We run a race track where visitors rent first-person-view racing quadcopters by the hour, and most of them crash. We need a new rental quadcopter for our own track and our partner tracks.

1. We need 300 a year. A one-man model-aircraft workshop will build them. It has no carbon-fibre sheet and no rubber-like material for its machines.
2. The race class is nominally 220 mm between diagonally opposite motors. It must use the 5 x 4 inch three-blade propellers we stock (127 mm across, 5 mm bore).
3. Without payload it may weigh up to 450 g. It carries 250 g: a four-cell 1300 mAh pack and an action camera, held by our straps, 20 mm wide and 1.5 mm thick.
4. Full-throttle lift must be at least four times the loaded weight. Heats last three minutes at a mean of 250 W from 14.8 V, with bursts of a few seconds.
5. Our packs have XT60 connectors. Pilots tug on the lead.
6. It must take our spare cameras: case 26 x 25 mm, lens barrel 12.5 mm, a 5 mm boss with an M2 thread on each side. Tilt must run from 10 degrees or less to 45 or more, in settings that repeat from one aircraft to the next.
7. Our goggles receive 5.8 GHz with circular polarisation. Our handsets use 2.4 GHz.
8. A loaded fall of 1 m onto one arm should not break the frame. After a tumble, the control aerials must be put right by hand.
9. Propellers are changed in the pits with one hand tool.
10. It flies outdoors in dry weather, over grass, and is stored in vans that reach 50 °C. With propellers on and payload off, it must fit a case pocket of 350 x 300 x 150 mm.

## Design

**Fitting four discs round a body**

The class and the propellers fix most of the plan. If I put the motors on a square, a 220 mm diagonal gives sides of 156 mm. Each disc then reaches to 77.8 - 63.5 = 14 mm from the centreline. The boards need a body about 42 mm wide, so its sides lie at 21 mm and the blades would cut into it. I stretch the square sideways instead: motors 177 mm apart across and 131 mm fore and aft. The diagonal stays at 220 mm. The discs clear the body by 88.5 - 63.5 - 21 = 4 mm, and front and rear discs clear each other by 131 - 127 = 4 mm. The rear arms run straight out. The front arms sweep forward by 29 degrees, so their roots are centred just ahead of the board stack.

The body is two plates on eight standoffs. The tallest of the electronics is the video transmitter, 31 mm high. With 1.5 mm of squeezed foam below and 2.5 mm of socket flange above, it fills 35 mm exactly, and that is a stock standoff length. A 30 mm standoff would not take the transmitter.

**Lift and current**

I reckon on 445 g empty, so 695 g loaded, or 6.8 N. Four times that is 27 N, about 6.8 N a rotor. A 2205 motor at 2300 rpm/V gives 4.15 mN m an ampere, so 24 A gives 0.1 N m. At 20,000 rpm that is 209 W at the shaft. An ideal 127 mm disc needs about 130 W for 8 N, so 8 N a rotor is believable. Unloaded speed is 2300 x 14.8 = 34,000 rpm, which leaves voltage to drive the current. Thrust pulls the bell upwards, and the clip under the shaft passes it to the lower bearing. I buy the motors whole, as their bells come balanced and they must run to 25,000 rpm.

Each motor has its own 20 A speed controller, good for 25 A for seconds. Four of them in the body would add another layer to the stack. On the arms they sit 44 mm from the motor axis, inside the 63.5 mm disc radius, where the wash cools them and the phase leads stay short. The mean draw is 250 / 14.8 = 17 A, easy for the 14 AWG lead and the 60 A plug. Bursts reach 96 A, above the plug's rating even with the throttle limit at 24 A a motor, so only the few seconds protect it. If the plug overheats, that limit must come down.

**What a fall does to an arm**

The workshop has no carbon sheet, so it routes only the top plate, from phenolic laminate. The bottom plate, with the arms, is bought in ready cut from 6 mm carbon sheet. The front arm is the longer: 67.5 / cos 29° = 77 mm from motor to body side. Full thrust gives 8 x 77 = 616 N mm. A section 23 x 6 mm has a modulus of 138 mm³, so the stress is 4.5 MPa, which is low.

A crash is the real load. I estimate that an arm of 4 mm phenolic would break at about 110 N at the motor. It would bend about 20 mm, taking 7 GPa for the laminate, and so store about 1.1 J. Even that lighter aircraft, 630 g loaded, would bring 0.63 x 9.81 x 1 = 6.2 J in a fall of 1 m. I estimate that carbon sheet in the same outline bears about five times the force and is some eight times as stiff. At 4 mm it would store 1.1 x 25 / 8 = 3.4 J. At 6 mm it stores 5.1 J and bears 110 x 5 x 1.5² = 1,240 N, still to be tested. The rear arm, 67.5 mm long, bears 1,240 x 77 / 67.5 = 1,410 N but stores only 5.1 x 67.5 / 77 = 4.5 J. The mass limit leaves no room for a thicker plate.

Separate bolted arms would suit a rental fleet, as a broken one could be swapped. But two M3 clearance holes across the root take 6.4 of its 23 mm, over a quarter of the strength, just where the moment is highest. I choose a one-piece bottom plate and accept that a broken arm means moving everything to a new plate.

The top plate carries the payload. I allow 10 g in a hard landing, 25 N. Over the longest bay, 59.5 mm, that gives 372 N mm at most. Beside the windows and strap slots 13 mm of width remains, so 2 mm sheet sees 43 MPa. My estimate for the phenolic arm puts the breaking stress near 110 x 77 / 61 = 139 MPa, which leaves a factor of 3.2 for the notches. At 1.5 mm it would be 76 MPa, too near the limit for a part full of slots.

**Fittings without rubber**

The guards, the nose bumper, the camera mount and the aerial holders are printed in PETG. PLA begins to soften not far above the van's 50 °C. At 300 aircraft a year I don't want moulds for six small shapes. The bumper and guards wrap the plate's edge and are glued, with a lip underneath that stays 0.4 mm higher than the screw heads on which the aircraft stands. PETG spreads a knock but cushions little.

For the camera, a plain friction hinge would tilt freely, but no two aircraft would be set alike. So the lens itself clicks into four scallops, at 5, 20, 35 and 50 degrees. A solid PETG slot would be too stiff for that, so its flanks are leaves 1.8 mm thick with free edges. The cusps bite 0.34 mm a side. The camera weighs 12 g. With its centre some 6 mm from the pivot, a 10 g shock asks about 7 N mm. I expect the click to hold around 100 N mm, to be tested, and an M2 screw in each cheek clamps it as well.

The two control aerials run in plastic tubes that point up, back and outwards, 61 degrees apart. The tubes pass over the rear propellers. A rigid holder could break in a tumble, so each holder is a slit sleeve that turns on a standoff. It must not slide down, so that pair of standoffs is turned to a 4.4 mm neck with a shoulder below. The other six standoffs are bought.

The video antenna is a ring of three brass wire loops on two small brass collars. Each loop has about 53 mm of free wire, against a wavelength of 300 / 5.8 = 52 mm. Its socket has a flat that sits in a D-shaped hole in the top plate, so the antenna can be screwed on without twisting the transmitter.

**Wires, assembly and the pits**

The power board lies lowest, on 3 mm spacers that clear the battery lead's solder joints. Carbon conducts, so PVC tape 0.13 mm thick covers the bottom plate under the board and the wires. The flight controller sits above it on rubber rings. A cable tie through the bottom plate holds the battery lead before it rises through the rear window, so a tug meets the tie before the solder. There is no switch or fuse: the radio disarms the motors, and the plug isolates everything.

The bumper and guards go on first, then the tape on the bottom plate. Each controller is soldered to its motor on the bench, and the pair is then fitted to its arm. Next come the stack, the receiver and the standoffs. The camera slides into its mount from the rear, and the mount presses down over the front standoffs. The holders and the transmitter follow, then the top plate with eight screws, the antenna, the tubes, the arm tape and last the propellers. To change a camera, the top plate must come off.

**Check against the brief**

- Volume and workshop: met in materials, with the carbon plate bought in; the labour is not costed, and whether one man can build six a week has yet to be worked out. Eight prints an aircraft make 2,400 a year.
- Class and propellers: met, 220 mm, on M5 studs.
- Mass: to be weighed. I estimate 445 g, of which the carbon plate is about 145 g. That is too close to 450 g to settle on an estimate.
- Payload and straps: the top plate bears the load by calculation, but only the two middle pairs of slots serve a 20 mm strap. The rear pair straddles the antenna, and the front pair, 16.5 mm long, is too short. How pack and camera share two straps is to be tested.
- Lift: 4 x 8 / 6.8 = 4.7 times the weight by calculation; to be tested.
- Heats: 80% of 1.3 Ah at 17 A lasts 3.7 minutes, so met. Plug temperature in bursts is to be tested.
- Lead: XT60 met; the tug is to be tested.
- Camera: met, 5 to 50 degrees in fixed steps. The side screws must be eased first.
- Radio: both bands met; the video antenna's tuning and polarisation, and the range, are to be tested.
- Fall of 1 m: missed by calculation, on grass too. The loaded aircraft brings 0.695 x 9.81 x 1 = 6.8 J, and a rear arm stores only 4.5 J before it breaks. Some of the other 2.3 J goes into tumbling, but I can't count on that, so the turf has to take it. If it gives 3 mm under the 1,410 N that the arm bears, it takes 1,410 x 0.003 / 2 = 2.1 J, which is not enough. So this stays open: the arms must become at least 23 x 6.8 / 4.5 = 35 mm wide, with the added weight saved elsewhere. Before release the aircraft must survive this fall in a test with your payload on.
- Aerials: they turn back by hand; the sleeve's grip is to be tested.
- Propeller change: met, one nut 8 mm across flats.
- Environment: met for dry weather. Whether the stretched PETG sleeves keep their grip at 50 °C is to be tested. The boards in the body are open, so it must not fly in rain.
- Case: met, 304 x 258 mm over the propellers and about 123 mm high.

design.py (build123d, millimetres) builds the pieces and their assembly, and ends with product, the parts list, where each made piece names the folder of its shop programs. Its other words: bodies: what moves as one, the first standing still; joins: how the copies of a body hold; joints: a tree, each at 0 in the pose drawn; holds_by: the pair that keeps a setting, or hand, or load; cables: drawn only; order: each copy with the way it comes from, and how far; show: about six seconds of the product at work; along: threaded on before the wire is fixed; in_place: wound, tied or threaded where it sits; yearly: how many are made in a year; spec: the ratings, loads, sizes and flows of such a product; turn: leaves its place by turning; drives: what moves each axis; tools: tool points with their payload; balances: it walks, flies, swims or balances. Part 1 of 2:

FILE: design.py
"""Five-inch FPV racing quadcopter. The nose points to -y, the aircraft's left to +x."""
import functools
from math import cos, hypot, radians, sin, sqrt, tan

from build123d import *


# ---------------------------------------------------------------- frame
MOTOR_X, MOTOR_Y = 88.5, 65.5
SWEEP = 29  # the front arms point this far forward
PLATE_T, TOP_T = 6, 2
BODY_W, NOSE_Y, ARM_W, PAD_D = 42, -91.5, 23, 33
NOSE_R, FLARE_R, THROAT_R, WAIST_R, HIP_R = 5, 50, 5, 30, 17  # corners of the bottom plate, from nose to tail
M3_CLEAR = 3.2
MOUNT_NEAR, MOUNT_FAR, MOUNT_TURN = 16, 19, 45  # motor pattern M3, 16 x 19
CLIP_HOLE = 8  # under each motor shaft
RELIEF, RELIEF_AT = (7, 19), (-8.5, 46)  # for the transmitter's plug
TIE_AT, TIE_PITCH = (4.3, 31), 8.6  # two holes for the tie that takes the pull off the battery lead
TIE_W, TIE_T, TIE_HEAD = 2.5, 1, (5, 4.7, 3.6)
DECK_TAPE_W, DECK_TAPE_T, DECK_TAPE_Y = 36, 0.13, (-43, 75)  # keeps the wires off the carbon, which conducts
POST_D, POST_L, POST_X = 5, 35, 16.5
POST_ROWS = (-71.5, -32.5, 27, 66.5)
POST_THREAD, POST_DRILL, POST_EDGE = 7.5, 9.5, 0.3  # depths at each end
NECK_D, NECK_L, NECK_EDGE = 4.4, 9.2, 0.2  # the third pair of standoffs carries the antenna holders on a shoulder
UNDERCUT_D, UNDERCUT_W = 4.2, 0.8  # keeps that shoulder square
EAR_W, NOTCH_Y, TAIL_Y, TAIL_SAG, TAIL_R = 9, -60, 74.5, 3, 6
WINDOW_W, WINDOW_R, STRAP_SLOT = 23, 2.5, 3
WINDOWS = ((-53.5, -37), (-28, -5), (-0.5, 22.5), (31.5, 62))
LEAD_WINDOW_X = -1
SMA_X, SMA_Y, SMA_PITCH, SMA_HOLE = -8, 47, 10.5, 6.5
SMA_HOLE_FLAT, ROUTER_R = 6, 1.3  # the middle one is the D hole of an SMA bulkhead socket
BUTTON_D, BUTTON_H = 5.7, 1.65  # ISO 7380 M3
TOP_SCREW, BOTTOM_SCREW, MOTOR_SCREW, STACK_SCREW = 8, 12, 10, 16  # lengths
PLATE_Z = BUTTON_H  # it stands on its screw heads
DECK = PLATE_Z + PLATE_T
TOP_Z = DECK + POST_L
ROOF = TOP_Z + TOP_T

# ---------------------------------------------------------------- printed fittings
GLUE = 0.05
GUARD_WALL, GUARD_TIP, GUARD_EDGE = 2.8, 1.3, 1.1
GUARD_LONG, GUARD_SHORT = 25, 14  # how far its ends reach along the arm
LIP_T, LIP_W = 1.2, 3  # under the plate
BUMPER_END, BUMPER_CORNER, BUMPER_FRONT, BUMPER_R = -75.5, (25, -96), -93.5, 7
PIVOT_Y, PIVOT_H = -54.5, 15
TILTS = (5, 20, 35, 50)
TILT = TILTS[-1]
HOOD_R, HOOD_T, HOOD_W, HOOD_EDGE = 24.5, 3, 29, 2
FOOT_Y, FOOT_H, FOOT_TURN, FOOT_R = -84, 2, 8, 3
CHEEK_IN, CHEEK_OUT, CHEEK_EDGE = 13.3, 16.5, 1
CHEEK = ((-69, 0), (-44.5, 0), (-49.5, 20), (-69, 32))
CHEEK_R, CHEEK_WINDOW = 8, ((-66, 4), (-56.5, 4), (-66, 15))
COLUMN_D, COLUMN_BORE, COLUMN_CUT = 9, 5.4, (7.2, 13)
RIBS, RIB_D, RIB_LEAD, CRUSH = 3, 1.2, 1, 0.04  # ribs in the bores grip the standoffs, and the top plate clamps the mount
FLOOR_T, MOUNT_PLAY = 1.2, 0.2
MOUTH_D, FLOOR_BAR = 16, 4
LEAF_T, LEAF_R, LEAF_ROOT, LEAF_TOP, CLICK, CLICK_L = 1.8, 16, 23, 64, 0.3, 2.5  # the slot's flanks are thin leaves, as the print is stiffer than TPU
LEAF_END, LEAF_START = 0.7, 8  # a leaf's lower end: its tip lies this far under the pivot, its root this many degrees over it
SLEEVE_D, SLEEVE_H, SLEEVE_BORE, SLEEVE_SLIT = 8.6, 9, NECK_D - 0.1, 1
SOCKET_D, SOCKET_OFF, SOCKET_RUN, SOCKET_DEEP = 6.8, 4.9, 6.5, 8
SOCKET_LIP, SOCKET_L = 2.6, 18.5
TUBE_D, TUBE_BORE, TUBE_L, TUBE_RISE, TUBE_SPLAY = 3.1, 2, 37, 44, 45
TUBE_HOLE, SOCKET_SLIT, SOCKET_LEAD = 3.03, 0.6, 0.6  # reamed, and slit underneath, as the print does not stretch like TPU
SWIVEL = (-45, 34)

# ---------------------------------------------------------------- motor, 2205 size, 2300 rpm/V: bought whole, with its bell balanced
BELL_D, SEAT_H, SEAT_D = 27.5, 18, 11
BASE_D, BASE_FOOT_D, BASE_T, BASE_FOOT_H, BASE_RIM = 26.5, 24, 4.5, 2, 1.2
BASE_VENT_D, BASE_VENT_AT, LEAD_GAP = 4, 9, 6.5
BEARING_ID, BEARING_OD, BEARING_W, BEARING_RING = 4, 9, 4, 5.6  # 684
TUBE_OD, TUBE_H, STEP_D, WEB_BORE = 10.6, 13, 12, 7.8  # bearing tube
STATOR_D, STATOR_H, STATOR_Z, TEETH = 22, 5, 7.5, 12
YOKE_D, TOOTH_W, SHOE_T, SLOT_GAP = 13, 1.7, 0.8, 1.3
COIL_T, COIL_END, COIL_FROM, COIL_TO = 0.8, 1.4, 6.7, 9.7
POLES, AIR_GAP, MAGNET_H, MAGNET_ARC = 14, 0.2, 6, 22
RING_Z, RING_H, RING_BORE, RING_EDGE = 6, 8, 25.5, 0.15
CAP_SPIGOT, CAP_RIM, CAP_SHOULDER, CAP_CROWN = 1, 0.8, (25, 15.8), 17.2
CAP_HUB_Z, CAP_BORE, SPIGOT_BORE = 14.2, 5.5, 23.5
COMB_H, COMB_W = 2, 0.7  # teeth under the cap space the magnets and guide the flux ring
SPOKES, SPOKE_W, VENT_FROM, VENT_TO, VENT_R = 6, 2.2, 6, 11.5, 1.4
COLLAR_D, COLLAR_T, SHOULDER_D = 7, 0.8, 5.2
STUD_D, STUD_PITCH, STUD_L, STUD_PLAIN, STUD_NECK, STUD_HOLE = 5, 0.8, 14.2, 4.4, (3.9, 1.6), (2, 6)
SHIM_D, SHIM_T, CLIP_D, CLIP_T, CLIP_GROOVE, CLIP_PLAY, SHAFT_END = 5.6, 0.2, 7, 0.6, 3.2, 0.05, -2  # shim and DIN 6799 clip
NUT_FLATS, NUT_FLANGE, NUT_HEX_H, NUT_H = 8, 11.8, 5, 7.1  # DIN 6926 M5

# ---------------------------------------------------------------- propeller, 5 x 4 inch
PROP_D, HUB_D, HUB_H, HUB_DRAFT, HUB_EDGE, PROP_BORE, BLADES = 127, 13.5, 7.5, 1, 0.8, 5.02, 3
# radius, leading and trailing edge across, their heights above the seat, thickness
BLADE = ((3.5, 4.2, -4.2, 5.2, 1.9, 2.8), (11, 6, -5.3, 6, 1.1, 2.3), (18.5, 7.3, -6.6, 6.6, 0.6, 1.9),
         (26, 7.8, -7.7, 6.8, 0.6, 1.7), (33.5, 7.8, -8.1, 6.8, 0.7, 1.5), (41, 7.5, -7.7, 6.8, 1.5, 1.3),
         (48.5, 6.9, -6.9, 6.7, 2.4, 1.1), (56, 5.8, -5.7, 6.5, 3.3, 0.9), (64, 4.1, -4.1, 6, 3.9, 0.7))
CAMBER, TIP_R, ROOT_R = 0.035, 7, 0.8
EDGE_LEAD, EDGE_TRAIL = 0.4, 0.3
POCKETS, POCKET_AT, POCKET_W, POCKET_ARC, POCKET_DEEP = 6, 4.55, 1.5, 24, 5.4  # core the hub from below

# ---------------------------------------------------------------- electronics
STACK_W, STACK_PITCH, STACK_R, BOARD_T = 36, 30.5, 2.75, 1.6
SPACER_D, SPACER_H = 6, 3
PILLAR_FLATS, PILLAR_H, PILLAR_STUD, PILLAR_THREAD = 5.5, 12, 6, 8
DAMPER_CORD, DAMPER_H, NYLON_NUT_H = 1.5, 1.2, 2.4  # O-ring 3 x 1.5
PDB_H = SPACER_H + BOARD_T  # top faces, above the deck
FC_H = PDB_H + PILLAR_H + DAMPER_H + BOARD_T
ESC_L, ESC_W, ESC_T, ESC_AT = 30, 17, 1.2, -44
FOAM_T, SHRINK_T, ESC_UNDER, ESC_OVER = 1, 0.25, 1.7, 2.3
ESC_H = FOAM_T + SHRINK_T + ESC_UNDER + ESC_T
PACK_H = ESC_H + ESC_OVER + SHRINK_T
WRAP_FROM, WRAP_TO, WRAP_END_H, TAPE_T, TAPE_LAP, TURNS = -61, -25, 4.8, 0.2, 0.15, 3
RX, RX_Y = (21, 11, 4.5), -29
VTX, VTX_AT, VTX_LOW, VTX_EDGE = (10, 23, 31), (-5.5, 52), 1.5, 1.5
VTX_FOAM = 2  # squeezed to the gap under the unit, so that it presses the socket's flange to the top plate
VTX_PLUG, VTX_PLUG_Y, VTX_PLUG_LOW = (4, 7.5, 7.5), 50.5, -2.5
VTX_BUTTON, VTX_BUMP, VTX_WINDOW = (52.5, 29.5, 3), (58.5, 13.5, 6, 3.5), (44.5, 17, 5, 7)  # y, height above the deck, and sizes
SMA_D, SMA_THREAD, SMA_FLATS, SMA_STUD, SMA_NUT_H, SMA_CROWN = 6.35, 0.706, 8, 7, 8.5, (6.5, 2)  # SMA, 1/4-36
SMA_FLANGE, SMA_FLAT, SMA_MATE = 9.5, 5.9, 4.7  # bulkhead socket with a flat; the plug seats on its face, clear of the plate
CAMERA_W, CAMERA_H, CAMERA_BACK, CAMERA_FRONT, CAMERA_WALL = 26, 25, -5, 4, 1.2
HOLDER_D, HOLDER_FROM, HOLDER_TO, LOCK_H = 14.5, 10, 13, 2  # M12 x 0.5 lens holder
LENS_D, LENS_THREAD, LENS_FROM, GLASS_D = 12.5, 12, 7, 4.5
LENS_CELL = ((GLASS_D, HOOD_R - 2.5), (7, HOOD_R - 2.5), (7, LENS_FROM + 1), (GLASS_D, LENS_FROM + 1))  # the elements lie between two lips
NUB_D, NUB_X, NUB_THREAD, PAN_SEAT = 5, 14.4, 4.5, 15.8
PAN_D, PAN_H, PAN_L, M2_CLEAR, WASHER_D, WASHER_T = 4, 1.6, 5, 2.2, 5, 0.5  # ISO 7045 M2 on a DIN 137 wave washer, drawn flat: they clamp each cheek on its nub
CAMERA_PLUG, CAMERA_PLUG_Y = (8, 3.5, 2.5), 8.5
COAX_D, CORE_D, DIELECTRIC_D, STEM_L, STEM_KNEE, LEAN, LEAN_TO = 2.5, 0.5, 1.6, 55.5, 4, 6.5, 230
BRAID_D, BRAID_BARE = 2, 2.5  # RG316; the braid is bare under the shield collar and this far below it
BOOT_D, BOOT_L, FERRULE_D, FERRULE_L, BAND_D, BAND_FROM, BAND_L = 3.3, 13, 4, 9, 3.1, 28.5, 10.5
BEAD_D, BEAD_H = 4, 1.3
COLLAR_OD, COLLAR_H, FEED_GAP, WIRE_D, LOBES = 4.6, 4, 0.6, 0.8, 3
LOBE_UPPER, LOBE_LOWER, LOBE_SPAN, LOBE_TURN = (11.5, 11), (14.5, -5), 80, 184  # corners: radius and height
LOBE_ARC, LOBE_CROWN, LOBE_KNEE, LOBE_BEND = 12.5, 15, 3.8, 1.2
XT60, XT60_CUT, XT60_WALL, XT60_WELL, XT60_PITCH, XT60_PIN = (15.8, 8.1, 16), 2.6, 0.7, 8, 7.2, 3.5
# centre line of the battery lead, from its sleeve to the plug, above the deck
LEAD_WAY = ((5, 63, 43.5), (4.8, 68, 49.5), (4.5, 74.5, 55.5), (3, 82.5, 60.5))
PLUG_WAY, PLUG_MINUS = (-0.25, 0.83, 0.5), (0.47, -0.35, 0.81)
LEAD_SLEEVE, CUFF_L, CUFF_STEP = ((8.7, 5.4), (8.9, 5.6), (9.8, 5.8), (12.4, 6.2)), 3, 0.3
BATTERY_D, POWER_D, PHASE_D, SIGNAL_D, TWIST = 3.3, 2.2, 1.6, 1.1, 12

# solder pads, in each board's own coordinates
ESC_PADS = {"+": (-12.4, 5.5), "-": (-12.4, -5.5), "signal": (-13.2, 1), "ground": (-13.2, -1),
            "A": (12.7, 5.2), "B": (12.7, 0), "C": (12.7, -5.2)}
PDB_PADS = {"battery+": (-3.6, 14.6), "battery-": (3.6, 14.6),
            "front left+": (14.5, -7.5), "front left-": (8.6, -14.5), "front right+": (-8.6, -14.5), "front right-": (-14.5, -7.5),
            "rear left+": (14.5, 7.5), "rear left-": (8.6, 14.5), "rear right+": (-8.6, 14.5), "rear right-": (-14.5, 7.5),
            "5V": (5, -16), "ground": (3, -16), "sense": (1, -16), "camera+": (-1, -16), "camera-": (-3, -16), "video in": (-5, -16),
            "video out": (-16, -2.5), "transmitter-": (-16, 0), "transmitter+": (-16, 2.5)}
BATTERY_HOLE = 2.8  # plated, for 14 AWG
FIELD_X, FIELD_PITCH = 10.9, 2.54  # solder holes of the flight controller: signal, 5 V and ground in each row
FIELD = ("front left", "front right", "supply", "receiver", "serial out", "serial in", "rear right", "rear left")

# ---------------------------------------------------------------- places
# name, side, end, heading of the arm, way of turning (1 is anticlockwise), angle of the first blade
ROTORS = (("front left", 1, -1, -SWEEP, -1, 47), ("front right", -1, -1, 180 + SWEEP, 1, 15),
          ("rear right", -1, 1, 180, -1, 94), ("rear left", 1, 1, 0, 1, 89))
ARMS = [Location((side * MOTOR_X, end * MOTOR_Y, DECK), heading) for _, side, end, heading, _, _ in ROTORS]
BELLS = [Location((side * MOTOR_X, end * MOTOR_Y, DECK), angle) for _, side, end, _, _, angle in ROTORS]
POSTS = [(side * POST_X, y) for y in POST_ROWS for side in (1, -1)]
PILLARS = [(a * STACK_PITCH / 2, b * STACK_PITCH / 2) for a in (1, -1) for b in (1, -1)]
PLAIN_POSTS, NECKED_POSTS = POSTS[:4] + POSTS[6:], POSTS[4:6]
SMA_HOLES = [(SMA_X, SMA_Y + k * SMA_PITCH) for k in (-1, 0, 1)]
TIE_HOLES = [(TIE_AT[0] + side * TIE_PITCH / 2, TIE_AT[1]) for side in (1, -1)]
UP = (Align.CENTER, Align.CENTER, Align.MIN)
DOWN = (Align.CENTER, Align.CENTER, Align.MAX)


def polar(r, angle):
    return r * cos(radians(angle)), r * sin(radians(angle))


def nearest(vertices, x, y):
    return min(vertices, key=lambda v: hypot(v.X - x, v.Y - y))


MOTOR_HOLES = [polar((MOUNT_FAR if k % 2 else MOUNT_NEAR) / 2, MOUNT_TURN + 90 * k) for k in range(4)]
BASE_VENTS = [polar(BASE_VENT_AT, a) for a in (-90, 0, 90)]
CAMERA_AT = Pos(0, PIVOT_Y, DECK + PIVOT_H) * Rot(90 - TILT, 0, 0)
ANTENNA_AT = Pos(SMA_X, SMA_Y, TOP_Z + SMA_STUD - SMA_MATE + SMA_NUT_H + SMA_CROWN[1])
STEM_AT = Pos(0, 0, STEM_KNEE) * Rot(0, 0, LEAN_TO) * Rot(0, LEAN, 0) * Rot(0, 0, -LEAN_TO) * Pos(0, 0, -STEM_KNEE)
HEAD_AT = ANTENNA_AT * STEM_AT * Pos(0, 0, STEM_L) * Rot(0, 0, LOBE_TURN)
PLUG_PLANE = Plane(Vector(LEAD_WAY[-1]) + (0, 0, DECK), z_dir=PLUG_WAY,
                   x_dir=Vector(PLUG_WAY).cross(Vector(PLUG_MINUS)).cross(Vector(PLUG_WAY)))


def socket_plane(side):
    """Where an antenna tube leaves the top of its holder; z runs along the tube, and x is level."""
    out, across = Vector(*polar(1, TUBE_SPLAY)), Vector(*polar(1, TUBE_SPLAY - 90))
    at = out * SOCKET_RUN + across * SOCKET_OFF
    way = out * cos(radians(TUBE_RISE)) + Vector(0, 0, sin(radians(TUBE_RISE)))
    return Plane((side * at.X, at.Y, SLEEVE_H), x_dir=(-across.X, -side * across.Y, 0), z_dir=(side * way.X, way.Y, way.Z))


HOLDERS = [Pos(x, y, TOP_Z - NECK_L) for x, y in NECKED_POSTS]
TUBES = [at * socket_plane(side).offset(-SOCKET_DEEP).location for at, side in zip(HOLDERS, (1, -1))]


# ================================================================ frame
@functools.cache
def arm_outline():
    """One arm along -x, with its motor pad on the origin."""
    reach = (MOTOR_X - POST_X / 2) / cos(radians(SWEEP))
    with BuildSketch() as arm:
        Circle(PAD_D / 2)
        Rectangle(reach, ARM_W, align=(Align.MAX, Align.CENTER))
        fillet([nearest(arm.vertices(), -PAD_D / 3, side * ARM_W / 2) for side in (1, -1)], FLARE_R)
    return arm.sketch


@functools.cache
def plate_outline():
    half = BODY_W / 2
    root = -MOTOR_Y + (MOTOR_X - half) * tan(radians(SWEEP))
    spread = ARM_W / 2 / cos(radians(SWEEP))
    corners = ((NOSE_Y, NOSE_R), (root - spread, THROAT_R), (root + spread, WAIST_R), (MOTOR_Y - ARM_W / 2, HIP_R))
    with BuildSketch() as plan:
        with Locations((0, NOSE_Y)):
            Rectangle(BODY_W, MOTOR_Y + ARM_W / 2 - NOSE_Y, align=(Align.CENTER, Align.MIN))
        with Locations(*[Pos(0, 0, -DECK) * arm for arm in ARMS]):
            add(arm_outline())
        for y, radius in corners:
            fillet([nearest(plan.vertices(), side * half, y) for side in (1, -1)], radius)
    return plan.sketch


def make_bottom_plate():
    with BuildPart() as plate:
        with BuildSketch():
            add(plate_outline())
            with Locations(*[Pos(0, 0, -DECK) * arm for arm in ARMS]):
                Circle(CLIP_HOLE / 2, mode=Mode.SUBTRACT)
                with PolarLocations((MOUNT_NEAR + MOUNT_FAR) / 4, 4, MOUNT_TURN):
                    SlotCenterToCenter((MOUNT_FAR - MOUNT_NEAR) / 2, M3_CLEAR, mode=Mode.SUBTRACT)
            with Locations(RELIEF_AT):
                RectangleRounded(*RELIEF, WINDOW_R, mode=Mode.SUBTRACT)
        extrude(amount=PLATE_T)
        with Locations(*POSTS, *PILLARS, *TIE_HOLES):
            Hole(M3_CLEAR / 2)
    return plate.part


def make_top_plate():
    half = BODY_W / 2
    with BuildPart() as plate:
        with BuildSketch() as plan:
            with BuildLine():
                tail = ThreePointArc((half, TAIL_Y - TAIL_SAG), (0, TAIL_Y), (-half, TAIL_Y - TAIL_SAG))
                Polyline(tail @ 1, (-half, POST_ROWS[0]), (EAR_W - half, POST_ROWS[0]), (EAR_W - half, NOTCH_Y),
                         (half - EAR_W, NOTCH_Y), (half - EAR_W, POST_ROWS[0]), (half, POST_ROWS[0]), tail @ 0)
            make_face()
            with Locations(*POSTS[:2]):
                Circle(EAR_W / 2)
            fillet([nearest(plan.vertices(), side * half, TAIL_Y) for side in (1, -1)], TAIL_R)
            fillet([nearest(plan.vertices(), side * (half - EAR_W), NOTCH_Y) for side in (1, -1)], WINDOW_R)
            for front, rear in WINDOWS:
                right = LEAD_WINDOW_X if front > POST_ROWS[2] else -WINDOW_W / 2
                with Locations(((right + WINDOW_W / 2) / 2, (front + rear) / 2)):
                    RectangleRounded(WINDOW_W / 2 - right, rear - front, WINDOW_R, mode=Mode.SUBTRACT)
                with Locations(*[(side * POST_X, (front + rear) / 2) for side in (1, -1)]):
                    SlotOverall(rear - front, STRAP_SLOT, rotation=90, mode=Mode.SUBTRACT)
        extrude(amount=TOP_T)
        with Locations(*POSTS):
            Hole(M3_CLEAR / 2)
        with Locations(*SMA_HOLES[::2]):
            Hole(SMA_HOLE / 2)
        with BuildSketch(Plane.XY.shift_origin((SMA_X, SMA_Y, 0))) as keyed:
            Circle(SMA_HOLE / 2)
            with Locations((0, SMA_HOLE_FLAT - SMA_HOLE / 2)):
                Rectangle(SMA_HOLE, SMA_HOLE, align=(Align.CENTER, Align.MIN), mode=Mode.SUBTRACT)
            fillet(keyed.vertices().group_by(Axis.Y)[-1], ROUTER_R)
        extrude(amount=TOP_T, mode=Mode.SUBTRACT)
    return plate.part


def make_standoff():
    with BuildPart() as post:
        Cylinder(POST_D / 2, POST_L, align=UP)
        chamfer(post.edges().filter_by(GeomType.CIRCLE), POST_EDGE)
        for end in (Plane.XY, Plane((0, 0, POST_L), z_dir=(0, 0, -1))):
            with Locations(end):
                Cylinder(1.5, POST_THREAD, align=UP, mode=Mode.SUBTRACT)
                Cylinder(1.25, POST_DRILL, align=UP, mode=Mode.SUBTRACT)
    return post.part


def make_necked_standoff():
    with BuildPart() as post:
        add(make_standoff())
        add(ring(2 * POST_D, NECK_D, NECK_L, POST_L - NECK_L), mode=Mode.SUBTRACT)
        add(ring(2 * POST_D, UNDERCUT_D, UNDERCUT_W, POST_L - NECK_L), mode=Mode.SUBTRACT)
        chamfer(post.edges().group_by(Axis.Z)[-1].sort_by(SortBy.RADIUS)[-1], NECK_EDGE)
    return post.part


# ================================================================ printed fittings
def edge_guard(outline, plate):
    """A rounded band of that outline round the plate's edge, flush with the deck at z = 0, with a lip under the plate."""
    with BuildPart() as guard:
        extrude(outline, amount=PLATE_T + GLUE + LIP_T, dir=(0, 0, -1))
        fillet(guard.edges().group_by(Axis.Z)[-1], GUARD_EDGE)
        chamfer(guard.edges().group_by(Axis.Z)[0], GUARD_EDGE / 2)
        extrude(offset(plate, GLUE, mode=Mode.PRIVATE), amount=PLATE_T + GLUE, both=True, mode=Mode.SUBTRACT)
        extrude(offset(plate, -LIP_W, mode=Mode.PRIVATE), amount=2 * PLATE_T, both=True, mode=Mode.SUBTRACT)
    return guard.part


@functools.cache
def make_arm_guard_a():
    """Its long end lies on +y: rear left and front right arm."""
    outer, tip = PAD_D / 2 + GUARD_WALL, ARM_W / 2 + GUARD_TIP
    with BuildSketch() as plan:
        with BuildLine():
            rim = CenterArc((0, 0), outer, -112, 222)
            long_end = TangentArc(rim @ 1, (-GUARD_LONG, tip), tangent=rim % 1)
            short_end = TangentArc(rim @ 0, (-GUARD_SHORT, -tip - GUARD_TIP), tangent=-(rim % 0))
            Polyline(long_end @ 1, (-GUARD_LONG, 0), (-GUARD_SHORT, 0), short_end @ 1)
        make_face()
        fillet([nearest(plan.vertices(), -GUARD_LONG, tip), nearest(plan.vertices(), -GUARD_SHORT, -tip)], GUARD_TIP + 0.2)
    return edge_guard(plan.sketch, arm_outline())


def make_arm_guard_b():
    with BuildPart() as guard:
        add(make_arm_guard_a())
        mirror(about=Plane.XZ, mode=Mode.REPLACE)
    return guard.part


def make_nose_bumper():
    x, y = BUMPER_CORNER
    tip = BODY_W / 2 + GUARD_TIP
    with BuildSketch() as plan:
        with BuildLine():
            front = ThreePointArc((-x, y), (0, BUMPER_FRONT), (x, y))
            Polyline(front @ 1, (tip, BUMPER_END), (-tip, BUMPER_END), front @ 0)
        make_face()
        fillet([nearest(plan.vertices(), side * x, y) for side in (1, -1)], BUMPER_R)
        fillet([nearest(plan.vertices(), side * tip, BUMPER_END) for side in (1, -1)], GUARD_TIP)
    with BuildSketch() as nose:
        with Locations((0, NOSE_Y)):
            RectangleRounded(BODY_W, -NOSE_Y, NOSE_R, align=(Align.CENTER, Align.MIN))
    return edge_guard(plan.sketch, nose.sketch)


def make_camera_mount():
    """Stands on z = 0. The hood is an arc about the camera's pivot; the lens clicks into four scallops."""
    def on_hood(radius, angle):
        return PIVOT_Y - radius * cos(radians(angle)), PIVOT_H + radius * sin(radians(angle))

    height, ceiling, back, inner = POST_L + CRUSH, CHEEK[-1][1], NOTCH_Y - 2 * MOUNT_PLAY, HOOD_R - HOOD_T
    crest = (back, PIVOT_H + sqrt(HOOD_R ** 2 - (back - PIVOT_Y) ** 2))
    wall, room, leaf = POST_ROWS[0] + COLUMN_D / 2, POST_X - COLUMN_D / 2 - 1, LENS_D / 2 - CRUSH
    step = radians(TILTS[1] - TILTS[0]) / 2
    sights = [Plane((0, PIVOT_Y, PIVOT_H), x_dir=(1, 0, 0), z_dir=(0, -cos(radians(a)), sin(radians(a)))) for a in TILTS]
    with BuildPart() as mount:
        # hood, with its flared foot
        with BuildSketch(Plane.YZ):
            with BuildLine():
                arc = ThreePointArc(crest, on_hood(HOOD_R, TILTS[1]), on_hood(HOOD_R, FOOT_TURN))
                foot = TangentArc(arc @ 1, (FOOT_Y, FOOT_H), tangent=arc % 1)
                Polyline(foot @ 1, (FOOT_Y, 0), (wall, 0), (wall, ceiling), (back, ceiling), crest)
            make_face()
        extrude(amount=HOOD_W / 2, both=True)
        fillet([e for e in mount.edges().filter_by(GeomType.CIRCLE)], HOOD_EDGE)
        with BuildSketch():
            with Locations((0, FOOT_Y)):
                Rectangle(2 * HOOD_W, 2 * FOOT_R)
                RectangleRounded(HOOD_W, HOOD_W, FOOT_R, align=(Align.CENTER, Align.MIN), mode=Mode.SUBTRACT)
        extrude(amount=PIVOT_H, mode=Mode.SUBTRACT)
        # columns, cheeks and floor
        with Locations(*POSTS[:2]):
            Cylinder(COLUMN_D / 2, height, align=UP)
        with BuildSketch(Plane.YZ) as cheek:
            Polygon(*CHEEK, align=None)
            fillet(nearest(cheek.vertices(), *CHEEK[2]), CHEEK_R)
        extrude(amount=CHEEK_OUT, both=True)
        fillet(mount.edges().filter_by(lambda e: abs(abs(e.center().X) - CHEEK_OUT) < 0.01 and e.center().Y > wall and e.center().Z > 1), CHEEK_EDGE)
        with BuildSketch(Plane.YZ) as window:
            Polygon(*CHEEK_WINDOW, align=None)
            fillet(window.vertices(), 1.2)
        extrude(amount=BODY_W, both=True, mode=Mode.SUBTRACT)
        # the ears of the top plate lie beside the hood
        with BuildSketch(Plane.XY.offset(height)):
            with Locations((0, back)):
                Rectangle(2 * BODY_W, BODY_W)
                RectangleRounded(BODY_W - 2 * (EAR_W + MOUNT_PLAY), BODY_W, WINDOW_R + 0.5, align=(Align.CENTER, Align.MAX), mode=Mode.SUBTRACT)
        extrude(amount=4 * TOP_T, mode=Mode.SUBTRACT)
        # room for the camera's case, and for its lens between the leaves
        with BuildSketch(Plane.YZ):
            with Locations((PIVOT_Y, PIVOT_H)):
                Circle(PIVOT_H - FLOOR_T)
            with Locations((wall, FLOOR_T)):
                Rectangle(BODY_W, ceiling - FLOOR_T, align=(Align.MIN, Align.MIN))
        extrude(amount=CHEEK_IN, both=True, mode=Mode.SUBTRACT)
        with BuildSketch(Plane.YZ):  # the leaves reach into that room, past the top scallop
            with Locations((PIVOT_Y, PIVOT_H)):
                Circle(LEAF_ROOT + HOOD_T / 4)
            Polygon((PIVOT_Y, PIVOT_H), on_hood(2 * HOOD_R, LEAF_TOP), on_hood(2 * HOOD_R, TILTS[1]), align=None, mode=Mode.INTERSECT)
        extrude(amount=leaf + LEAF_T, both=True)
        for radius, start, width in ((LEAF_R, -room, 2 * room), (LEAF_ROOT, leaf + LEAF_T, room - leaf - LEAF_T), (LEAF_ROOT, -room, room - leaf - LEAF_T),
                                     (inner, CLICK - leaf, 2 * (leaf - CLICK))):
            with BuildSketch(Plane.YZ.offset(start)):
                with Locations((PIVOT_Y, PIVOT_H)):
                    Circle(radius)
                with Locations((0, FLOOR_T)):
                    Rectangle(-4 * FOOT_Y, PIVOT_H, align=(Align.CENTER, Align.MAX), mode=Mode.SUBTRACT)
            extrude(amount=width, mode=Mode.SUBTRACT)
        with BuildSketch(Plane.YZ.offset(leaf - CLICK), Plane.YZ.offset(-room)):  # the leaves end free below the lowest scallop, slanting up to where their root is thin
            Polygon((PIVOT_Y, FLOOR_T), (PIVOT_Y, PIVOT_H - LEAF_END), (PIVOT_Y - LEAF_R, PIVOT_H - LEAF_END), on_hood(LEAF_ROOT, LEAF_START), (FOOT_Y, FLOOR_T), align=None)
            with Locations((PIVOT_Y, PIVOT_H)):
                Circle(LEAF_ROOT, mode=Mode.INTERSECT)
        extrude(amount=room - leaf + CLICK, mode=Mode.SUBTRACT)
        with BuildSketch():  # the floor is a frame
            with Locations((0, CHEEK[1][0] - FLOOR_BAR)):
                RectangleRounded(2 * (leaf - CLICK), CHEEK[1][0] - FLOOR_BAR - PIVOT_Y + LEAF_R, 2, align=(Align.CENTER, Align.MAX))
        extrude(amount=FLOOR_T, mode=Mode.SUBTRACT)
        # scalloped slot: each scallop squeezes the lens, and each cusp catches it, at the free edge of the leaves; their stiff roots stay clear of it
        free, clear = hypot(leaf, inner * sin(step)), hypot(LENS_D / 2 + MOUNT_PLAY, LEAF_ROOT * sin(step))
        for sight in sights:
            with BuildSketch(Plane(sight.origin, x_dir=sight.x_dir, z_dir=-sight.y_dir)):
                Polygon((0, LEAF_R - 3), (leaf, LEAF_R - 3), (leaf, LEAF_R), (free, LEAF_R + CLICK_L), (clear, LEAF_ROOT + 0.1), (MOUTH_D / 2, HOOD_R + 0.4),
                        (MOUTH_D / 2, HOOD_R + 3), (0, HOOD_R + 3), align=None)
            revolve(axis=Axis(sight.origin, sight.z_dir), mode=Mode.SUBTRACT)
        # seats of the nubs, open to the rear in line with the lowest scallop, and the side screws
        with BuildSketch(Plane.YZ):
            SlotCenterPoint(on_hood(-PIVOT_H, TILTS[0]), (PIVOT_Y, PIVOT_H), NUB_D + MOUNT_PLAY)
        extrude(amount=NUB_X, both=True, mode=Mode.SUBTRACT)
        with Locations(*[Plane((side * CHEEK_OUT, PIVOT_Y, PIVOT_H), z_dir=(side, 0, 0)) for side in (1, -1)]):
            CounterBoreHole(M2_CLEAR / 2, WASHER_D / 2 + 0.3, CHEEK_OUT - PAN_SEAT, depth=CHEEK_OUT - CHEEK_IN)
        # bores for the standoffs, each with three crush ribs and a relief cut
        with Locations(*POSTS[:2]):
            Cylinder(COLUMN_BORE / 2, height, align=UP, mode=Mode.SUBTRACT)
        for x, y in POSTS[:2]:
            with Locations((x, y, RIB_LEAD)):
                with PolarLocations((POST_D + RIB_D) / 2 - CRUSH, RIBS, 180 * (x > 0)):
                    Cylinder(RIB_D / 2, height - RIB_LEAD, align=UP)
                    Cone(RIB_D / 4, RIB_D / 2, RIB_LEAD, align=DOWN)
        with BuildSketch(Plane.XZ.offset(-POST_ROWS[0])):
            with Locations(*[(side * (CHEEK_OUT + 0.3 + COLUMN_CUT[0]), height / 2) for side in (1, -1)]):
                Ellipse(*COLUMN_CUT)
        extrude(amount=COLUMN_D, both=True, mode=Mode.SUBTRACT)
    return mount.part


@functools.cache
def make_antenna_holder_left():
    socket = socket_plane(1)
    with BuildPart() as holder:
        with Locations(socket.offset(SOCKET_LIP)):
            Cylinder(SOCKET_D / 2, SOCKET_L, align=DOWN)
        Box(BODY_W, BODY_W, SLEEVE_H, align=UP, mode=Mode.INTERSECT)
        Cylinder(SLEEVE_D / 2, SLEEVE_H, align=UP)
        Cylinder(SLEEVE_BORE / 2, SLEEVE_H, align=UP, mode=Mode.SUBTRACT)
        Box(SLEEVE_D, SLEEVE_SLIT, SLEEVE_H, rotation=(0, 0, TUBE_SPLAY + 90), align=(Align.MIN, Align.CENTER, Align.MIN), mode=Mode.SUBTRACT)
        with Locations(socket.offset(-SOCKET_DEEP)):
            Cylinder(TUBE_HOLE / 2, TUBE_L, align=UP, mode=Mode.SUBTRACT)
            Cylinder(TUBE_BORE / 2, TUBE_L, mode=Mode.SUBTRACT)
            Box(SOCKET_SLIT, SOCKET_D, TUBE_L, align=(Align.CENTER, Align.MAX, Align.MIN), mode=Mode.SUBTRACT)
        with Locations(socket.offset(-SOCKET_LIP)):  # lead-in
            Cone(TUBE_HOLE / 2, TUBE_HOLE / 2 + SOCKET_LEAD, 2 * SOCKET_LIP, align=UP, mode=Mode.SUBTRACT)
    return holder.part


def make_antenna_holder_right():
    with BuildPart() as holder:
        add(make_antenna_holder_left())
        mirror(about=Plane.YZ, mode=Mode.REPLACE)
    return holder.part


def ring(outside, bore, height, z=0):
    with BuildPart() as part:
        with BuildSketch(Plane.XY.offset(z)):
            Circle(outside / 2)
            Circle(bore / 2, mode=Mode.SUBTRACT)
        extrude(amount=height)
    return part.part


def make_antenna_tube():
    return ring(TUBE_D, TUBE_BORE, TUBE_L)


# ================================================================ motor: all on the mounting face, leads toward -x
def turned(*profile):
    """Revolves a profile of (diameter, z) into a solid of its own, and returns it."""
    with BuildSketch(Plane.XZ) as section:
        Polygon(*[(d / 2, z) for d, z in profile], align=None)
    return revolve(section.sketch, Axis.Z, mode=Mode.PRIVATE)


LEAD_IN = 0.3
BASE_OUTSIDE = ((BASE_FOOT_D - 2 * LEAD_IN, 0), (BASE_FOOT_D, LEAD_IN), (BASE_FOOT_D, BASE_FOOT_H), (BASE_D, BASE_T - BASE_RIM), (BASE_D, BASE_T))
BASE_TUBE = ((STEP_D, BASE_T), (STEP_D, STATOR_Z), (TUBE_OD, STATOR_Z), (TUBE_OD, TUBE_H - 0.2), (TUBE_OD - 0.4, TUBE_H))
BASE_BORE = ((BEARING_OD + 0.4, TUBE_H), (BEARING_OD, TUBE_H - LEAD_IN), (BEARING_OD, TUBE_H - BEARING_W), (WEB_BORE, TUBE_H - BEARING_W),
             (WEB_BORE, BEARING_W), (BEARING_OD, BEARING_W), (BEARING_OD, LEAD_IN), (BEARING_OD + 0.4, 0))


def make_motor_base():
    with BuildPart() as base:
        add(turned(*BASE_OUTSIDE, *BASE_TUBE, *BASE_BORE))
        with Locations(*MOTOR_HOLES):
            Hole(1.5)
        with Locations(*BASE_VENTS):
            Hole(BASE_VENT_D / 2)
        with BuildSketch():  # way out for the three leads
            SlotCenterPoint((-BASE_D / 2, 0), (-BASE_VENT_AT, 0), LEAD_GAP)
        extrude(amount=BASE_T, mode=Mode.SUBTRACT)
    return base.part


def make_stator_core():
    with BuildPart() as core:
        with BuildSketch(Plane.XY.offset(STATOR_Z)):
            Circle(STATOR_D / 2)
            Circle(STATOR_D / 2 - SHOE_T, mode=Mode.SUBTRACT)
            with PolarLocations(STATOR_D / 2, TEETH, 180 / TEETH):
                Rectangle(4 * SHOE_T, SLOT_GAP, mode=Mode.SUBTRACT)
            Circle(YOKE_D / 2)
            with PolarLocations(0, TEETH):
                Rectangle((STATOR_D - SHOE_T) / 2, TOOTH_W, align=(Align.MIN, Align.CENTER))
            Circle(TUBE_OD / 2, mode=Mode.SUBTRACT)
        extrude(amount=STATOR_H)
    return core.part


def make_stator_winding():
    """Twelve coils and the crossovers that link them."""
    with BuildPart() as coil:
        with BuildSketch(Plane.YZ.offset(COIL_FROM)):
            with Locations((0, STATOR_Z + STATOR_H / 2)):
                RectangleRounded(TOOTH_W + 2 * COIL_T, STATOR_H + 2 * COIL_END, COIL_END)
                Rectangle(TOOTH_W, STATOR_H, mode=Mode.SUBTRACT)
        extrude(amount=COIL_TO - COIL_FROM)
    with BuildPart() as winding:
        with PolarLocations(0, TEETH):
            add(coil.part)
        add(ring(2 * COIL_FROM + 2, 2 * COIL_FROM + 0.6, 0.8, STATOR_Z - COIL_END - 0.4))
    return winding.part


def make_bearing_outer():
    with BuildPart() as outer:
        add(ring(BEARING_OD, BEARING_RING + 0.4, BEARING_W))
        chamfer(outer.edges().filter_by(GeomType.CIRCLE).sort_by(SortBy.RADIUS)[-2:], 0.15)
        for z in (0, BEARING_W - LEAD_IN):  # shields
            add(ring(BEARING_OD - 1.4, BEARING_RING, LEAD_IN, z), mode=Mode.SUBTRACT)
    return outer.part


def make_bearing_inner():
    return ring(BEARING_RING, BEARING_ID, BEARING_W)


RING_TOP = RING_Z + RING_H
CAP_OUTSIDE = ((BELL_D, RING_TOP), (BELL_D, RING_TOP + CAP_RIM), CAP_SHOULDER, (SEAT_D, CAP_CROWN), (SEAT_D, SEAT_H))
CAP_SPIGOT_LINE = ((RING_BORE, RING_TOP - CAP_SPIGOT), (RING_BORE, RING_TOP))
CAP_INSIDE = ((CAP_BORE + 2 * LEAD_IN, CAP_HUB_Z), (SPIGOT_BORE, CAP_HUB_Z), (SPIGOT_BORE, RING_TOP - CAP_SPIGOT))


def vent_outline():
    """One of the windows between the spokes, on +x."""
    with BuildSketch() as vent:
        apex = SPOKE_W / 2 / sin(radians(180 / SPOKES))
        with Locations((apex, 0)):
            Polygon((0, 0), polar(BELL_D, -180 / SPOKES), polar(BELL_D, 180 / SPOKES), align=None)
        Circle(VENT_TO, mode=Mode.INTERSECT)
        with Locations((VENT_FROM, 0)):
            Rectangle(BELL_D, BELL_D, align=(Align.MAX, Align.CENTER), mode=Mode.SUBTRACT)
        fillet(vent.vertices().filter_by(lambda v: abs(v.Y) > 0.1), VENT_R)
    return vent.sketch


def make_bell_cap():
    vent = vent_outline()
    with BuildPart() as cap:
        add(turned(*CAP_SPIGOT_LINE, *CAP_OUTSIDE, (CAP_BORE, SEAT_H), (CAP_BORE, CAP_HUB_Z + LEAD_IN), *CAP_INSIDE))
        with BuildSketch():
            with PolarLocations(0, SPOKES):
                add(vent)
        extrude(amount=SEAT_H, mode=Mode.SUBTRACT)
        with BuildSketch(Plane.XY.offset(RING_TOP - CAP_SPIGOT)):
            with PolarLocations(SPIGOT_BORE / 2, POLES, (MAGNET_ARC + 360 / POLES) / 2):
                Rectangle(RING_BORE - SPIGOT_BORE, COMB_W, align=(Align.MIN, Align.CENTER))
            Circle(RING_BORE / 2, mode=Mode.INTERSECT)
        extrude(amount=-COMB_H)
    return cap.part


def make_flux_ring():
    with BuildPart() as flux:
        add(ring(BELL_D, RING_BORE, RING_H, RING_Z))
        chamfer(flux.edges().filter_by(GeomType.CIRCLE), RING_EDGE)
    return flux.part


def make_magnet():
    with BuildPart() as magnet:
        with BuildSketch(Plane.XZ):
            with Locations((STATOR_D / 2 + AIR_GAP, RING_TOP - CAP_SPIGOT)):
                Rectangle((RING_BORE - STATOR_D) / 2 - AIR_GAP, MAGNET_H, align=(Align.MIN, Align.MAX))
        revolve(axis=Axis.Z, revolution_arc=MAGNET_ARC)
    return magnet.part


JOURNAL_D, SHAFT_SEAT_D = BEARING_ID, CAP_BORE
GROOVE_TOP = -SHIM_T
GROOVE_LOW = GROOVE_TOP - CLIP_T - CLIP_PLAY
STUD_TOP, THREAD_FROM = SEAT_H + STUD_L, SEAT_H + STUD_PLAIN + STUD_NECK[1]
SEAT_END = SEAT_H - LEAD_IN


def make_motor_shaft():
    with BuildPart() as shaft:
        add(turned((0, SHAFT_END), (JOURNAL_D - 2 * LEAD_IN, SHAFT_END), (JOURNAL_D, SHAFT_END + LEAD_IN), (JOURNAL_D, TUBE_H), (SHOULDER_D, TUBE_H),
                   (SHOULDER_D, CAP_HUB_Z - COLLAR_T), (COLLAR_D, CAP_HUB_Z - COLLAR_T), (COLLAR_D, CAP_HUB_Z), (SHAFT_SEAT_D, CAP_HUB_Z),
                   (SHAFT_SEAT_D, SEAT_END - 0.5), (STUD_D, SEAT_END), (STUD_D, STUD_TOP - 0.5), (STUD_D - 1, STUD_TOP), (0, STUD_TOP)))
        add(ring(COLLAR_D, CLIP_GROOVE, GROOVE_TOP - GROOVE_LOW, GROOVE_LOW), mode=Mode.SUBTRACT)
        add(ring(COLLAR_D, STUD_NECK[0], STUD_NECK[1], SEAT_H + STUD_PLAIN), mode=Mode.SUBTRACT)
        with Locations((0, 0, STUD_TOP)):
            Cylinder(STUD_HOLE[0] / 2, STUD_HOLE[1], align=DOWN, mode=Mode.SUBTRACT)
    return shaft.part


def make_shim():
    return ring(SHIM_D, BEARING_ID + 0.1, SHIM_T)


def make_clip():
    with BuildPart() as clip:
        with BuildSketch():
            Circle(CLIP_D / 2)
            Circle(CLIP_GROOVE / 2, mode=Mode.SUBTRACT)
            Rectangle(CLIP_D, 0.85 * CLIP_GROOVE, align=(Align.MIN, Align.CENTER), mode=Mode.SUBTRACT)
        extrude(amount=CLIP_T)
    return clip.part


# ================================================================ propellers
def camber_line(row, hand):
    """Stations of one blade section from leading to trailing edge: (across, height, thickness)."""
    _, lead, trail, high, low, thick = row
    out = []
    for s, full in ((0, 0), (0.08, 0.55), (0.3, 1), (0.65, 0.7), (1, 0)):
        edge = EDGE_LEAD + (EDGE_TRAIL - EDGE_LEAD) * s
        out.append((hand * (lead + (trail - lead) * s), high + (low - high) * s + 4 * CAMBER * (lead - trail) * s * (1 - s), edge + (thick - edge) * full))
    return out


def propeller(hand):
    with BuildPart() as blade:
        for row in BLADE:
            line = camber_line(row, hand)
            with BuildSketch(Plane.YZ.offset(row[0])):
                with BuildLine():
                    back = Spline(*[(y, z + t / 2) for y, z, t in line])
                    face = Spline(*[(y, z - t / 2) for y, z, t in line])
                    Line(back @ 0, face @ 0)
                    Line(back @ 1, face @ 1)
                make_face()
        loft()
        with BuildSketch():  # bullnose tip
            with Locations((PROP_D / 2 - TIP_R, 0)):
                Rectangle(PROP_D, PROP_D / 4, align=(Align.MIN, Align.CENTER))
                Circle(TIP_R, mode=Mode.SUBTRACT)
        extrude(amount=HUB_H, mode=Mode.SUBTRACT)
    with BuildPart() as pocket:
        with BuildSketch():
            with Locations((POCKET_AT, 0)):
                SlotCenterToCenter(POCKET_AT * radians(POCKET_ARC), POCKET_W, rotation=90)
        extrude(amount=POCKET_DEEP, taper=HUB_DRAFT)
    with BuildPart() as prop:
        Cone(HUB_D / 2 - HUB_H * tan(radians(HUB_DRAFT)), HUB_D / 2, HUB_H, align=UP, rotation=(0, 0, 180 / BLADES))
        fillet(prop.edges().group_by(Axis.Z)[-1], HUB_EDGE)
        with PolarLocations(0, BLADES):
            add(blade.part)
        fillet(prop.edges().filter_by(lambda e: hypot(e.center().X, e.center().Y) < HUB_D / 2 and 1 < e.center().Z < HUB_H - 1 and e.bounding_box().size.Z < HUB_H - 1), ROOT_R)
        Hole(PROP_BORE / 2)
        with PolarLocations(0, POCKETS):
            add(pocket.part, mode=Mode.SUBTRACT)
    return prop.part


def make_propeller_ccw():
    return propeller(1)


def make_propeller_cw():
    return propeller(-1)


def make_propeller_nut():
    with BuildPart() as nut:
        with BuildSketch():
            RegularPolygon(NUT_FLATS / 2, 6, major_radius=False)
        extrude(amount=NUT_HEX_H)
        add(turned((0, 0), (NUT_FLANGE, 0), (NUT_FLANGE, NUT_HEX_H - 1), (NUT_FLATS, NUT_HEX_H), (0, NUT_HEX_H)), mode=Mode.INTERSECT)
        add(turned((0, 0), (NUT_FLANGE, 0), (NUT_FLANGE, 0.8), (NUT_FLATS - 0.3, 1.8), (NUT_FLATS - 0.3, NUT_H), (0, NUT_H)))
        fillet(nut.edges().group_by(Axis.Z)[-1], 0.7)
        with Locations((0, 0, NUT_H)):
            CounterBoreHole(STUD_D / 2, STUD_D / 2 + 0.5, 0.4)
    return nut.part


# ================================================================ boards and what carries them
def stack_board():
    with BuildPart() as board:
        with BuildSketch():
            RectangleRounded(STACK_W, STACK_W, STACK_R)
        extrude(amount=BOARD_T)
        with Locations(*PILLARS):
            Hole(M3_CLEAR / 2)
    return board.part


def make_power_board():
    with BuildPart() as board:
        add(stack_board())
        with Locations(PDB_PADS["battery+"], PDB_PADS["battery-"]):
            Hole(BATTERY_HOLE / 2)
    return board.part


def make_flight_controller():
    return stack_board()


def make_speed_controller():
    with BuildPart() as board:
        with BuildSketch():
            RectangleRounded(ESC_L, ESC_W, 1)
        extrude(amount=ESC_T)
    return board.part


def make_controller_sleeve():
    half, low = ESC_W / 2, FOAM_T + SHRINK_T
    side = ((half - 0.5, low), (half, ESC_H - ESC_T), (half, ESC_H), (half - 0.7, PACK_H - SHRINK_T))
    with BuildPart() as sleeve:
        with BuildSketch(Plane.YZ):
            inside = Polygon(*side, *[(-y, z) for y, z in side[::-1]], align=None)
            offset(amount=SHRINK_T)
            add(inside, mode=Mode.SUBTRACT)
        extrude(amount=ESC_L / 2, both=True)
    return sleeve.part


def foam_pad(length, width):
    with BuildPart() as pad:
        Box(length, width, FOAM_T, align=UP)
    return pad.part


def make_controller_pad():
    return foam_pad(ESC_L - 4, ESC_W - 3)


def make_receiver_pad():
    return foam_pad(RX[0] - 2, RX[1] - 2)


def make_deck_tape():
    """Lies on the bottom plate, cut clear of all that stands there."""
    front, rear = DECK_TAPE_Y
    with BuildPart() as tape:
        with BuildSketch():
            with Locations((0, (front + rear) / 2)):
                Rectangle(DECK_TAPE_W, rear - front)
            with Locations(*POSTS[2:], *PILLARS):
                Circle(SPACER_D / 2 + 0.5, mode=Mode.SUBTRACT)
            with Locations(*TIE_HOLES):
                Circle(M3_CLEAR / 2, mode=Mode.SUBTRACT)
            with Locations((0, RX_Y)):
                Rectangle(RX[0], RX[1], mode=Mode.SUBTRACT)
            with Locations(VTX_AT):
                Rectangle(VTX[0] + 1, VTX[1] + 1, mode=Mode.SUBTRACT)
            with Locations(RELIEF_AT):
                Rectangle(*RELIEF, mode=Mode.SUBTRACT)
        extrude(amount=DECK_TAPE_T)
    return tape.part


def make_arm_tape(index):
    """Three lapped turns round the arm and its speed controller."""
    plate = (ARMS[index].inverse() * Pos(0, 0, DECK) * plate_outline()).face()
    turn, half = (WRAP_TO - WRAP_FROM) / TURNS, ESC_W / 2 - 0.4

    def section(x, grow):
        edge = plate.intersect(Edge.make_line((x, -ARM_W, 0), (x, ARM_W, 0)))
        right, left = (f(v.Y for v in edge.vertices()) for f in (min, max))
        drop = max(0, (x - ESC_AT - ESC_L / 2) / (WRAP_TO - ESC_AT - ESC_L / 2))
        top = PACK_H + (WRAP_END_H - PACK_H) * drop
        with BuildSketch(Plane.YZ.offset(x)) as wrap:
            Polygon((right, -PLATE_T), (left, -PLATE_T), (left, 0), (half + 1.4, top), (-half - 1.4, top), (right, 0), align=None)
            fillet(wrap.vertices().group_by(Axis.Y)[-1], 2)
            if grow:
                offset(amount=grow)
        return wrap.sketch

    stations = [WRAP_FROM + k * turn / 3 for k in range(3 * TURNS + 1)]
    outside = [section(stations[3 * k + i] + (0.2 if k and not i else 0), TAPE_T + TAPE_LAP * (3 - i) / 3) for k in range(TURNS) for i in range(4)]
    inside = [section(x, 0) for x in stations]
    with BuildPart() as tape:
        loft(outside, ruled=True)
        loft(inside, ruled=True, mode=Mode.SUBTRACT)
    return tape.part


def make_spacer():
    return ring(SPACER_D, M3_CLEAR, SPACER_H)


def make_pillar():
    with BuildPart() as pillar:
        with BuildSketch():
            RegularPolygon(PILLAR_FLATS / 2, 6, major_radius=False)
        extrude(amount=PILLAR_H)
        Cylinder(1.5, PILLAR_H + PILLAR_STUD, align=UP)
        Cylinder(1.5, PILLAR_THREAD, align=UP, mode=Mode.SUBTRACT)
    return pillar.part


def make_damper():
    with BuildPart() as damper:
        with BuildSketch(Plane.XZ):
            with Locations(((3 + DAMPER_CORD) / 2, 0)):
                Circle(DAMPER_CORD / 2)
        revolve(axis=Axis.Z)
    return damper.part


def make_stack_nut():
    with BuildPart() as nut:
        with BuildSketch():
            RegularPolygon(PILLAR_FLATS / 2, 6, major_radius=False)
            Circle(1.5, mode=Mode.SUBTRACT)
        extrude(amount=NYLON_NUT_H)
    return nut.part


def make_button_screw(length):
    with BuildPart() as screw:
        with BuildSketch(Plane.XZ):
            with BuildLine():
                dome = RadiusArc((BUTTON_D / 2, 0.25), (1.2, BUTTON_H), -3.2)
                Polyline(dome @ 1, (0, BUTTON_H), (0, -length), (1.15, -length), (1.5, 0.35 - length), (1.5, 0), (BUTTON_D / 2, 0), dome @ 0)
            make_face()
        revolve(axis=Axis.Z)
        with BuildSketch(Plane.XY.offset(BUTTON_H)):
            RegularPolygon(1, 6, major_radius=False)
        extrude(amount=-1.1, mode=Mode.SUBTRACT)
    return screw.part


def make_receiver():
    with BuildPart() as receiver:
        Box(*RX, align=UP)
        fillet(receiver.edges().filter_by(Axis.X), 1)
    return receiver.part

def transmitter_side(side, y, height):
    """A place on the transmitter's left (1) or right (-1) face, looking out of it."""
    return Plane((VTX_AT[0] - SMA_X + side * VTX[0] / 2, y - SMA_Y, height), x_dir=(0, 1, 0), z_dir=(side, 0, 0))


def make_transmitter():
    """Sleeved 5.8 GHz unit, on the axis of its antenna socket; z = 0 is the deck, under its foam pad."""
    with BuildPart() as unit:
        with Locations((VTX_AT[0] - SMA_X, VTX_AT[1] - SMA_Y, VTX_LOW)):
            Box(*VTX, align=UP)
        fillet(unit.edges(), VTX_EDGE)
        with Locations(transmitter_side(1, *VTX_BUTTON[:2])):  # channel button
            Cylinder(VTX_BUTTON[2] / 2, 0.4, align=UP)
            Cylinder(VTX_BUTTON[2] / 4, 0.8, align=UP)
        with Locations(transmitter_side(1, *VTX_BUMP[:2])):  # microphone, under the sleeve
            Cylinder(VTX_BUMP[2] / 2, VTX_BUMP[3], align=UP)
        fillet(unit.edges().group_by(Axis.X)[-1], VTX_EDGE / 2)
        with Locations(transmitter_side(-1, *VTX_WINDOW[:2])):  # channel display
            Box(*VTX_WINDOW[2:], 0.4, align=DOWN, mode=Mode.SUBTRACT)
        add(make_transmitter_plug(), mode=Mode.SUBTRACT)
    return unit.part


def make_transmitter_socket():
    with BuildPart() as socket:
        with BuildSketch(Plane.XY.offset(VTX_LOW + VTX[2])):
            RegularPolygon(SMA_FLANGE / 2, 6, major_radius=False, rotation=30)
        extrude(amount=POST_L - VTX_LOW - VTX[2])
        with BuildSketch(Plane.XY.offset(POST_L)):
            Circle(SMA_D / 2)
            with Locations((0, SMA_FLAT - SMA_D / 2)):
                Rectangle(SMA_D, SMA_D, align=(Align.CENTER, Align.MIN), mode=Mode.SUBTRACT)
        extrude(amount=SMA_STUD)
        with Locations((0, 0, POST_L + SMA_STUD)):
            Hole(2.3, 2)
    return socket.part


def make_transmitter_plug():
    with BuildPart() as plug:
        with Locations((VTX_AT[0] - SMA_X - VTX[0] / 2, VTX_PLUG_Y - SMA_Y, VTX_PLUG_LOW)):
            Box(*VTX_PLUG, align=(Align.MIN, Align.CENTER, Align.MIN))
    return plug.part


def make_transmitter_pad():
    """Cut to an L round the relief, and drawn as squeezed."""
    with BuildPart() as pad:
        with BuildSketch():
            with Locations(VTX_AT):
                Rectangle(*VTX[:2])
            with Locations(RELIEF_AT):
                Rectangle(*RELIEF, mode=Mode.SUBTRACT)
        extrude(amount=VTX_LOW)
    return pad.part


# ================================================================ camera: z is the line of sight, x the pivot
def make_camera_case():
    back = CAMERA_BACK + CAMERA_WALL
    with BuildPart() as case:
        with BuildSketch(Plane.XY.offset(back)) as body:
            RectangleRounded(CAMERA_W, CAMERA_H, 3)
        extrude(amount=CAMERA_FRONT - back)
        with BuildSketch(Plane.XY.offset(CAMERA_FRONT)):
            RectangleRounded(CAMERA_W, CAMERA_H, 3)
        with BuildSketch(Plane.XY.offset(HOLDER_FROM)):
            RectangleRounded(HOLDER_D + 1, HOLDER_D + 1, HOLDER_D / 2 - 1)
        loft()
        Cylinder(HOLDER_D / 2, HOLDER_TO, align=UP)
        with BuildSketch(Plane.XY.offset(back)):
            RectangleRounded(CAMERA_W - 2 * CAMERA_WALL, CAMERA_H - 2 * CAMERA_WALL, 3 - CAMERA_WALL)
        extrude(amount=CAMERA_FRONT - back, mode=Mode.SUBTRACT)
        Hole(LENS_THREAD / 2)
        with Locations(*[Plane((side * NUB_X, 0, 0), z_dir=(side, 0, 0)) for side in (1, -1)]):
            Cylinder(NUB_D / 2, NUB_THREAD + 0.5, align=DOWN)
            Cylinder(1, NUB_THREAD, align=DOWN, mode=Mode.SUBTRACT)
    return case.part


def make_camera_back():
    with BuildPart() as back:
        with BuildSketch(Plane.XY.offset(CAMERA_BACK)):
            RectangleRounded(CAMERA_W, CAMERA_H, 3)
        extrude(amount=CAMERA_WALL)
    return back.part


def make_camera_board():
    with BuildPart() as board:
        with BuildSketch(Plane.XY.offset(CAMERA_BACK + CAMERA_WALL)):
            RectangleRounded(CAMERA_W - 2 * CAMERA_WALL, CAMERA_H - 2 * CAMERA_WALL, 3)
        extrude(amount=1.2)
        with Locations((0, 0, CAMERA_BACK + CAMERA_WALL)):
            Box(10, 10, 3.5, align=UP)  # image sensor
    return board.part


def make_camera_plug():
    with BuildPart() as plug:
        with Locations((0, CAMERA_PLUG_Y, CAMERA_BACK)):
            Box(*CAMERA_PLUG, align=DOWN)
    return plug.part


def make_lens_lock_ring():
    return ring(HOLDER_D, LENS_THREAD, LOCK_H, HOLDER_TO)


def make_lens_barrel():
    neck = HOLDER_TO + LOCK_H + 0.5
    with BuildPart() as barrel:
        add(turned((GLASS_D, LENS_FROM), (LENS_THREAD, LENS_FROM), (LENS_THREAD, neck), (LENS_D, neck + 0.3), (LENS_D, HOOD_R - 0.4), (LENS_D - 0.8, HOOD_R),
                   (LENS_D - 3.5, HOOD_R), (LENS_D - 4.5, HOOD_R - 1), (GLASS_D, HOOD_R - 1.3), *LENS_CELL))
    return barrel.part


def make_lens_glass():
    with BuildPart() as glass:
        with BuildSketch(Plane.XZ):
            with BuildLine():
                dome = TangentArc((0, HOOD_R - 0.7), (GLASS_D / 2, HOOD_R - 1.3), tangent=(1, 0))
                Polyline(dome @ 1, *[(d / 2, z) for d, z in LENS_CELL[:3]], (0, LENS_FROM + 1), dome @ 0)
            make_face()
        revolve(axis=Axis.Z)
    return glass.part


def make_camera_screw():
    with BuildPart() as screw:
        Cylinder(PAN_D / 2, PAN_H, align=UP)
        fillet(screw.edges().group_by(Axis.Z)[-1], PAN_H / 2)
        Cylinder(1, PAN_L, align=DOWN)
        with Locations((0, 0, PAN_H)):
            for angle in (0, 90):
                Box(PAN_D / 2, 0.5, 1, rotation=(0, 0, angle), align=DOWN, mode=Mode.SUBTRACT)
    return screw.part


def make_camera_washer():
    return ring(WASHER_D, M2_CLEAR, WASHER_T)


# ================================================================ video antenna: z = 0 is the top of its plug
def make_antenna_plug():
    crown_d, crown_h = SMA_CROWN
    with BuildPart() as plug:
        with BuildSketch(Plane.XY.offset(-crown_h)):
            RegularPolygon(SMA_FLATS / 2, 6, major_radius=False)
        extrude(amount=-0.65 * SMA_NUT_H)
        add(turned((0, -SMA_NUT_H), (SMA_FLATS + 2, -SMA_NUT_H), (SMA_FLATS + 2, -crown_h - 0.6), (SMA_FLATS, -crown_h), (0, -crown_h)), mode=Mode.INTERSECT)
        with Locations((0, 0, -crown_h)):
            Cylinder(SMA_FLATS / 2 - 0.15, SMA_NUT_H, align=DOWN)
            Cylinder(crown_d / 2, crown_h, align=UP)
        with Locations((0, 0, -crown_h - SMA_NUT_H)):
            Cylinder(SMA_D / 2, SMA_MATE, align=UP, mode=Mode.SUBTRACT)
    return plug.part
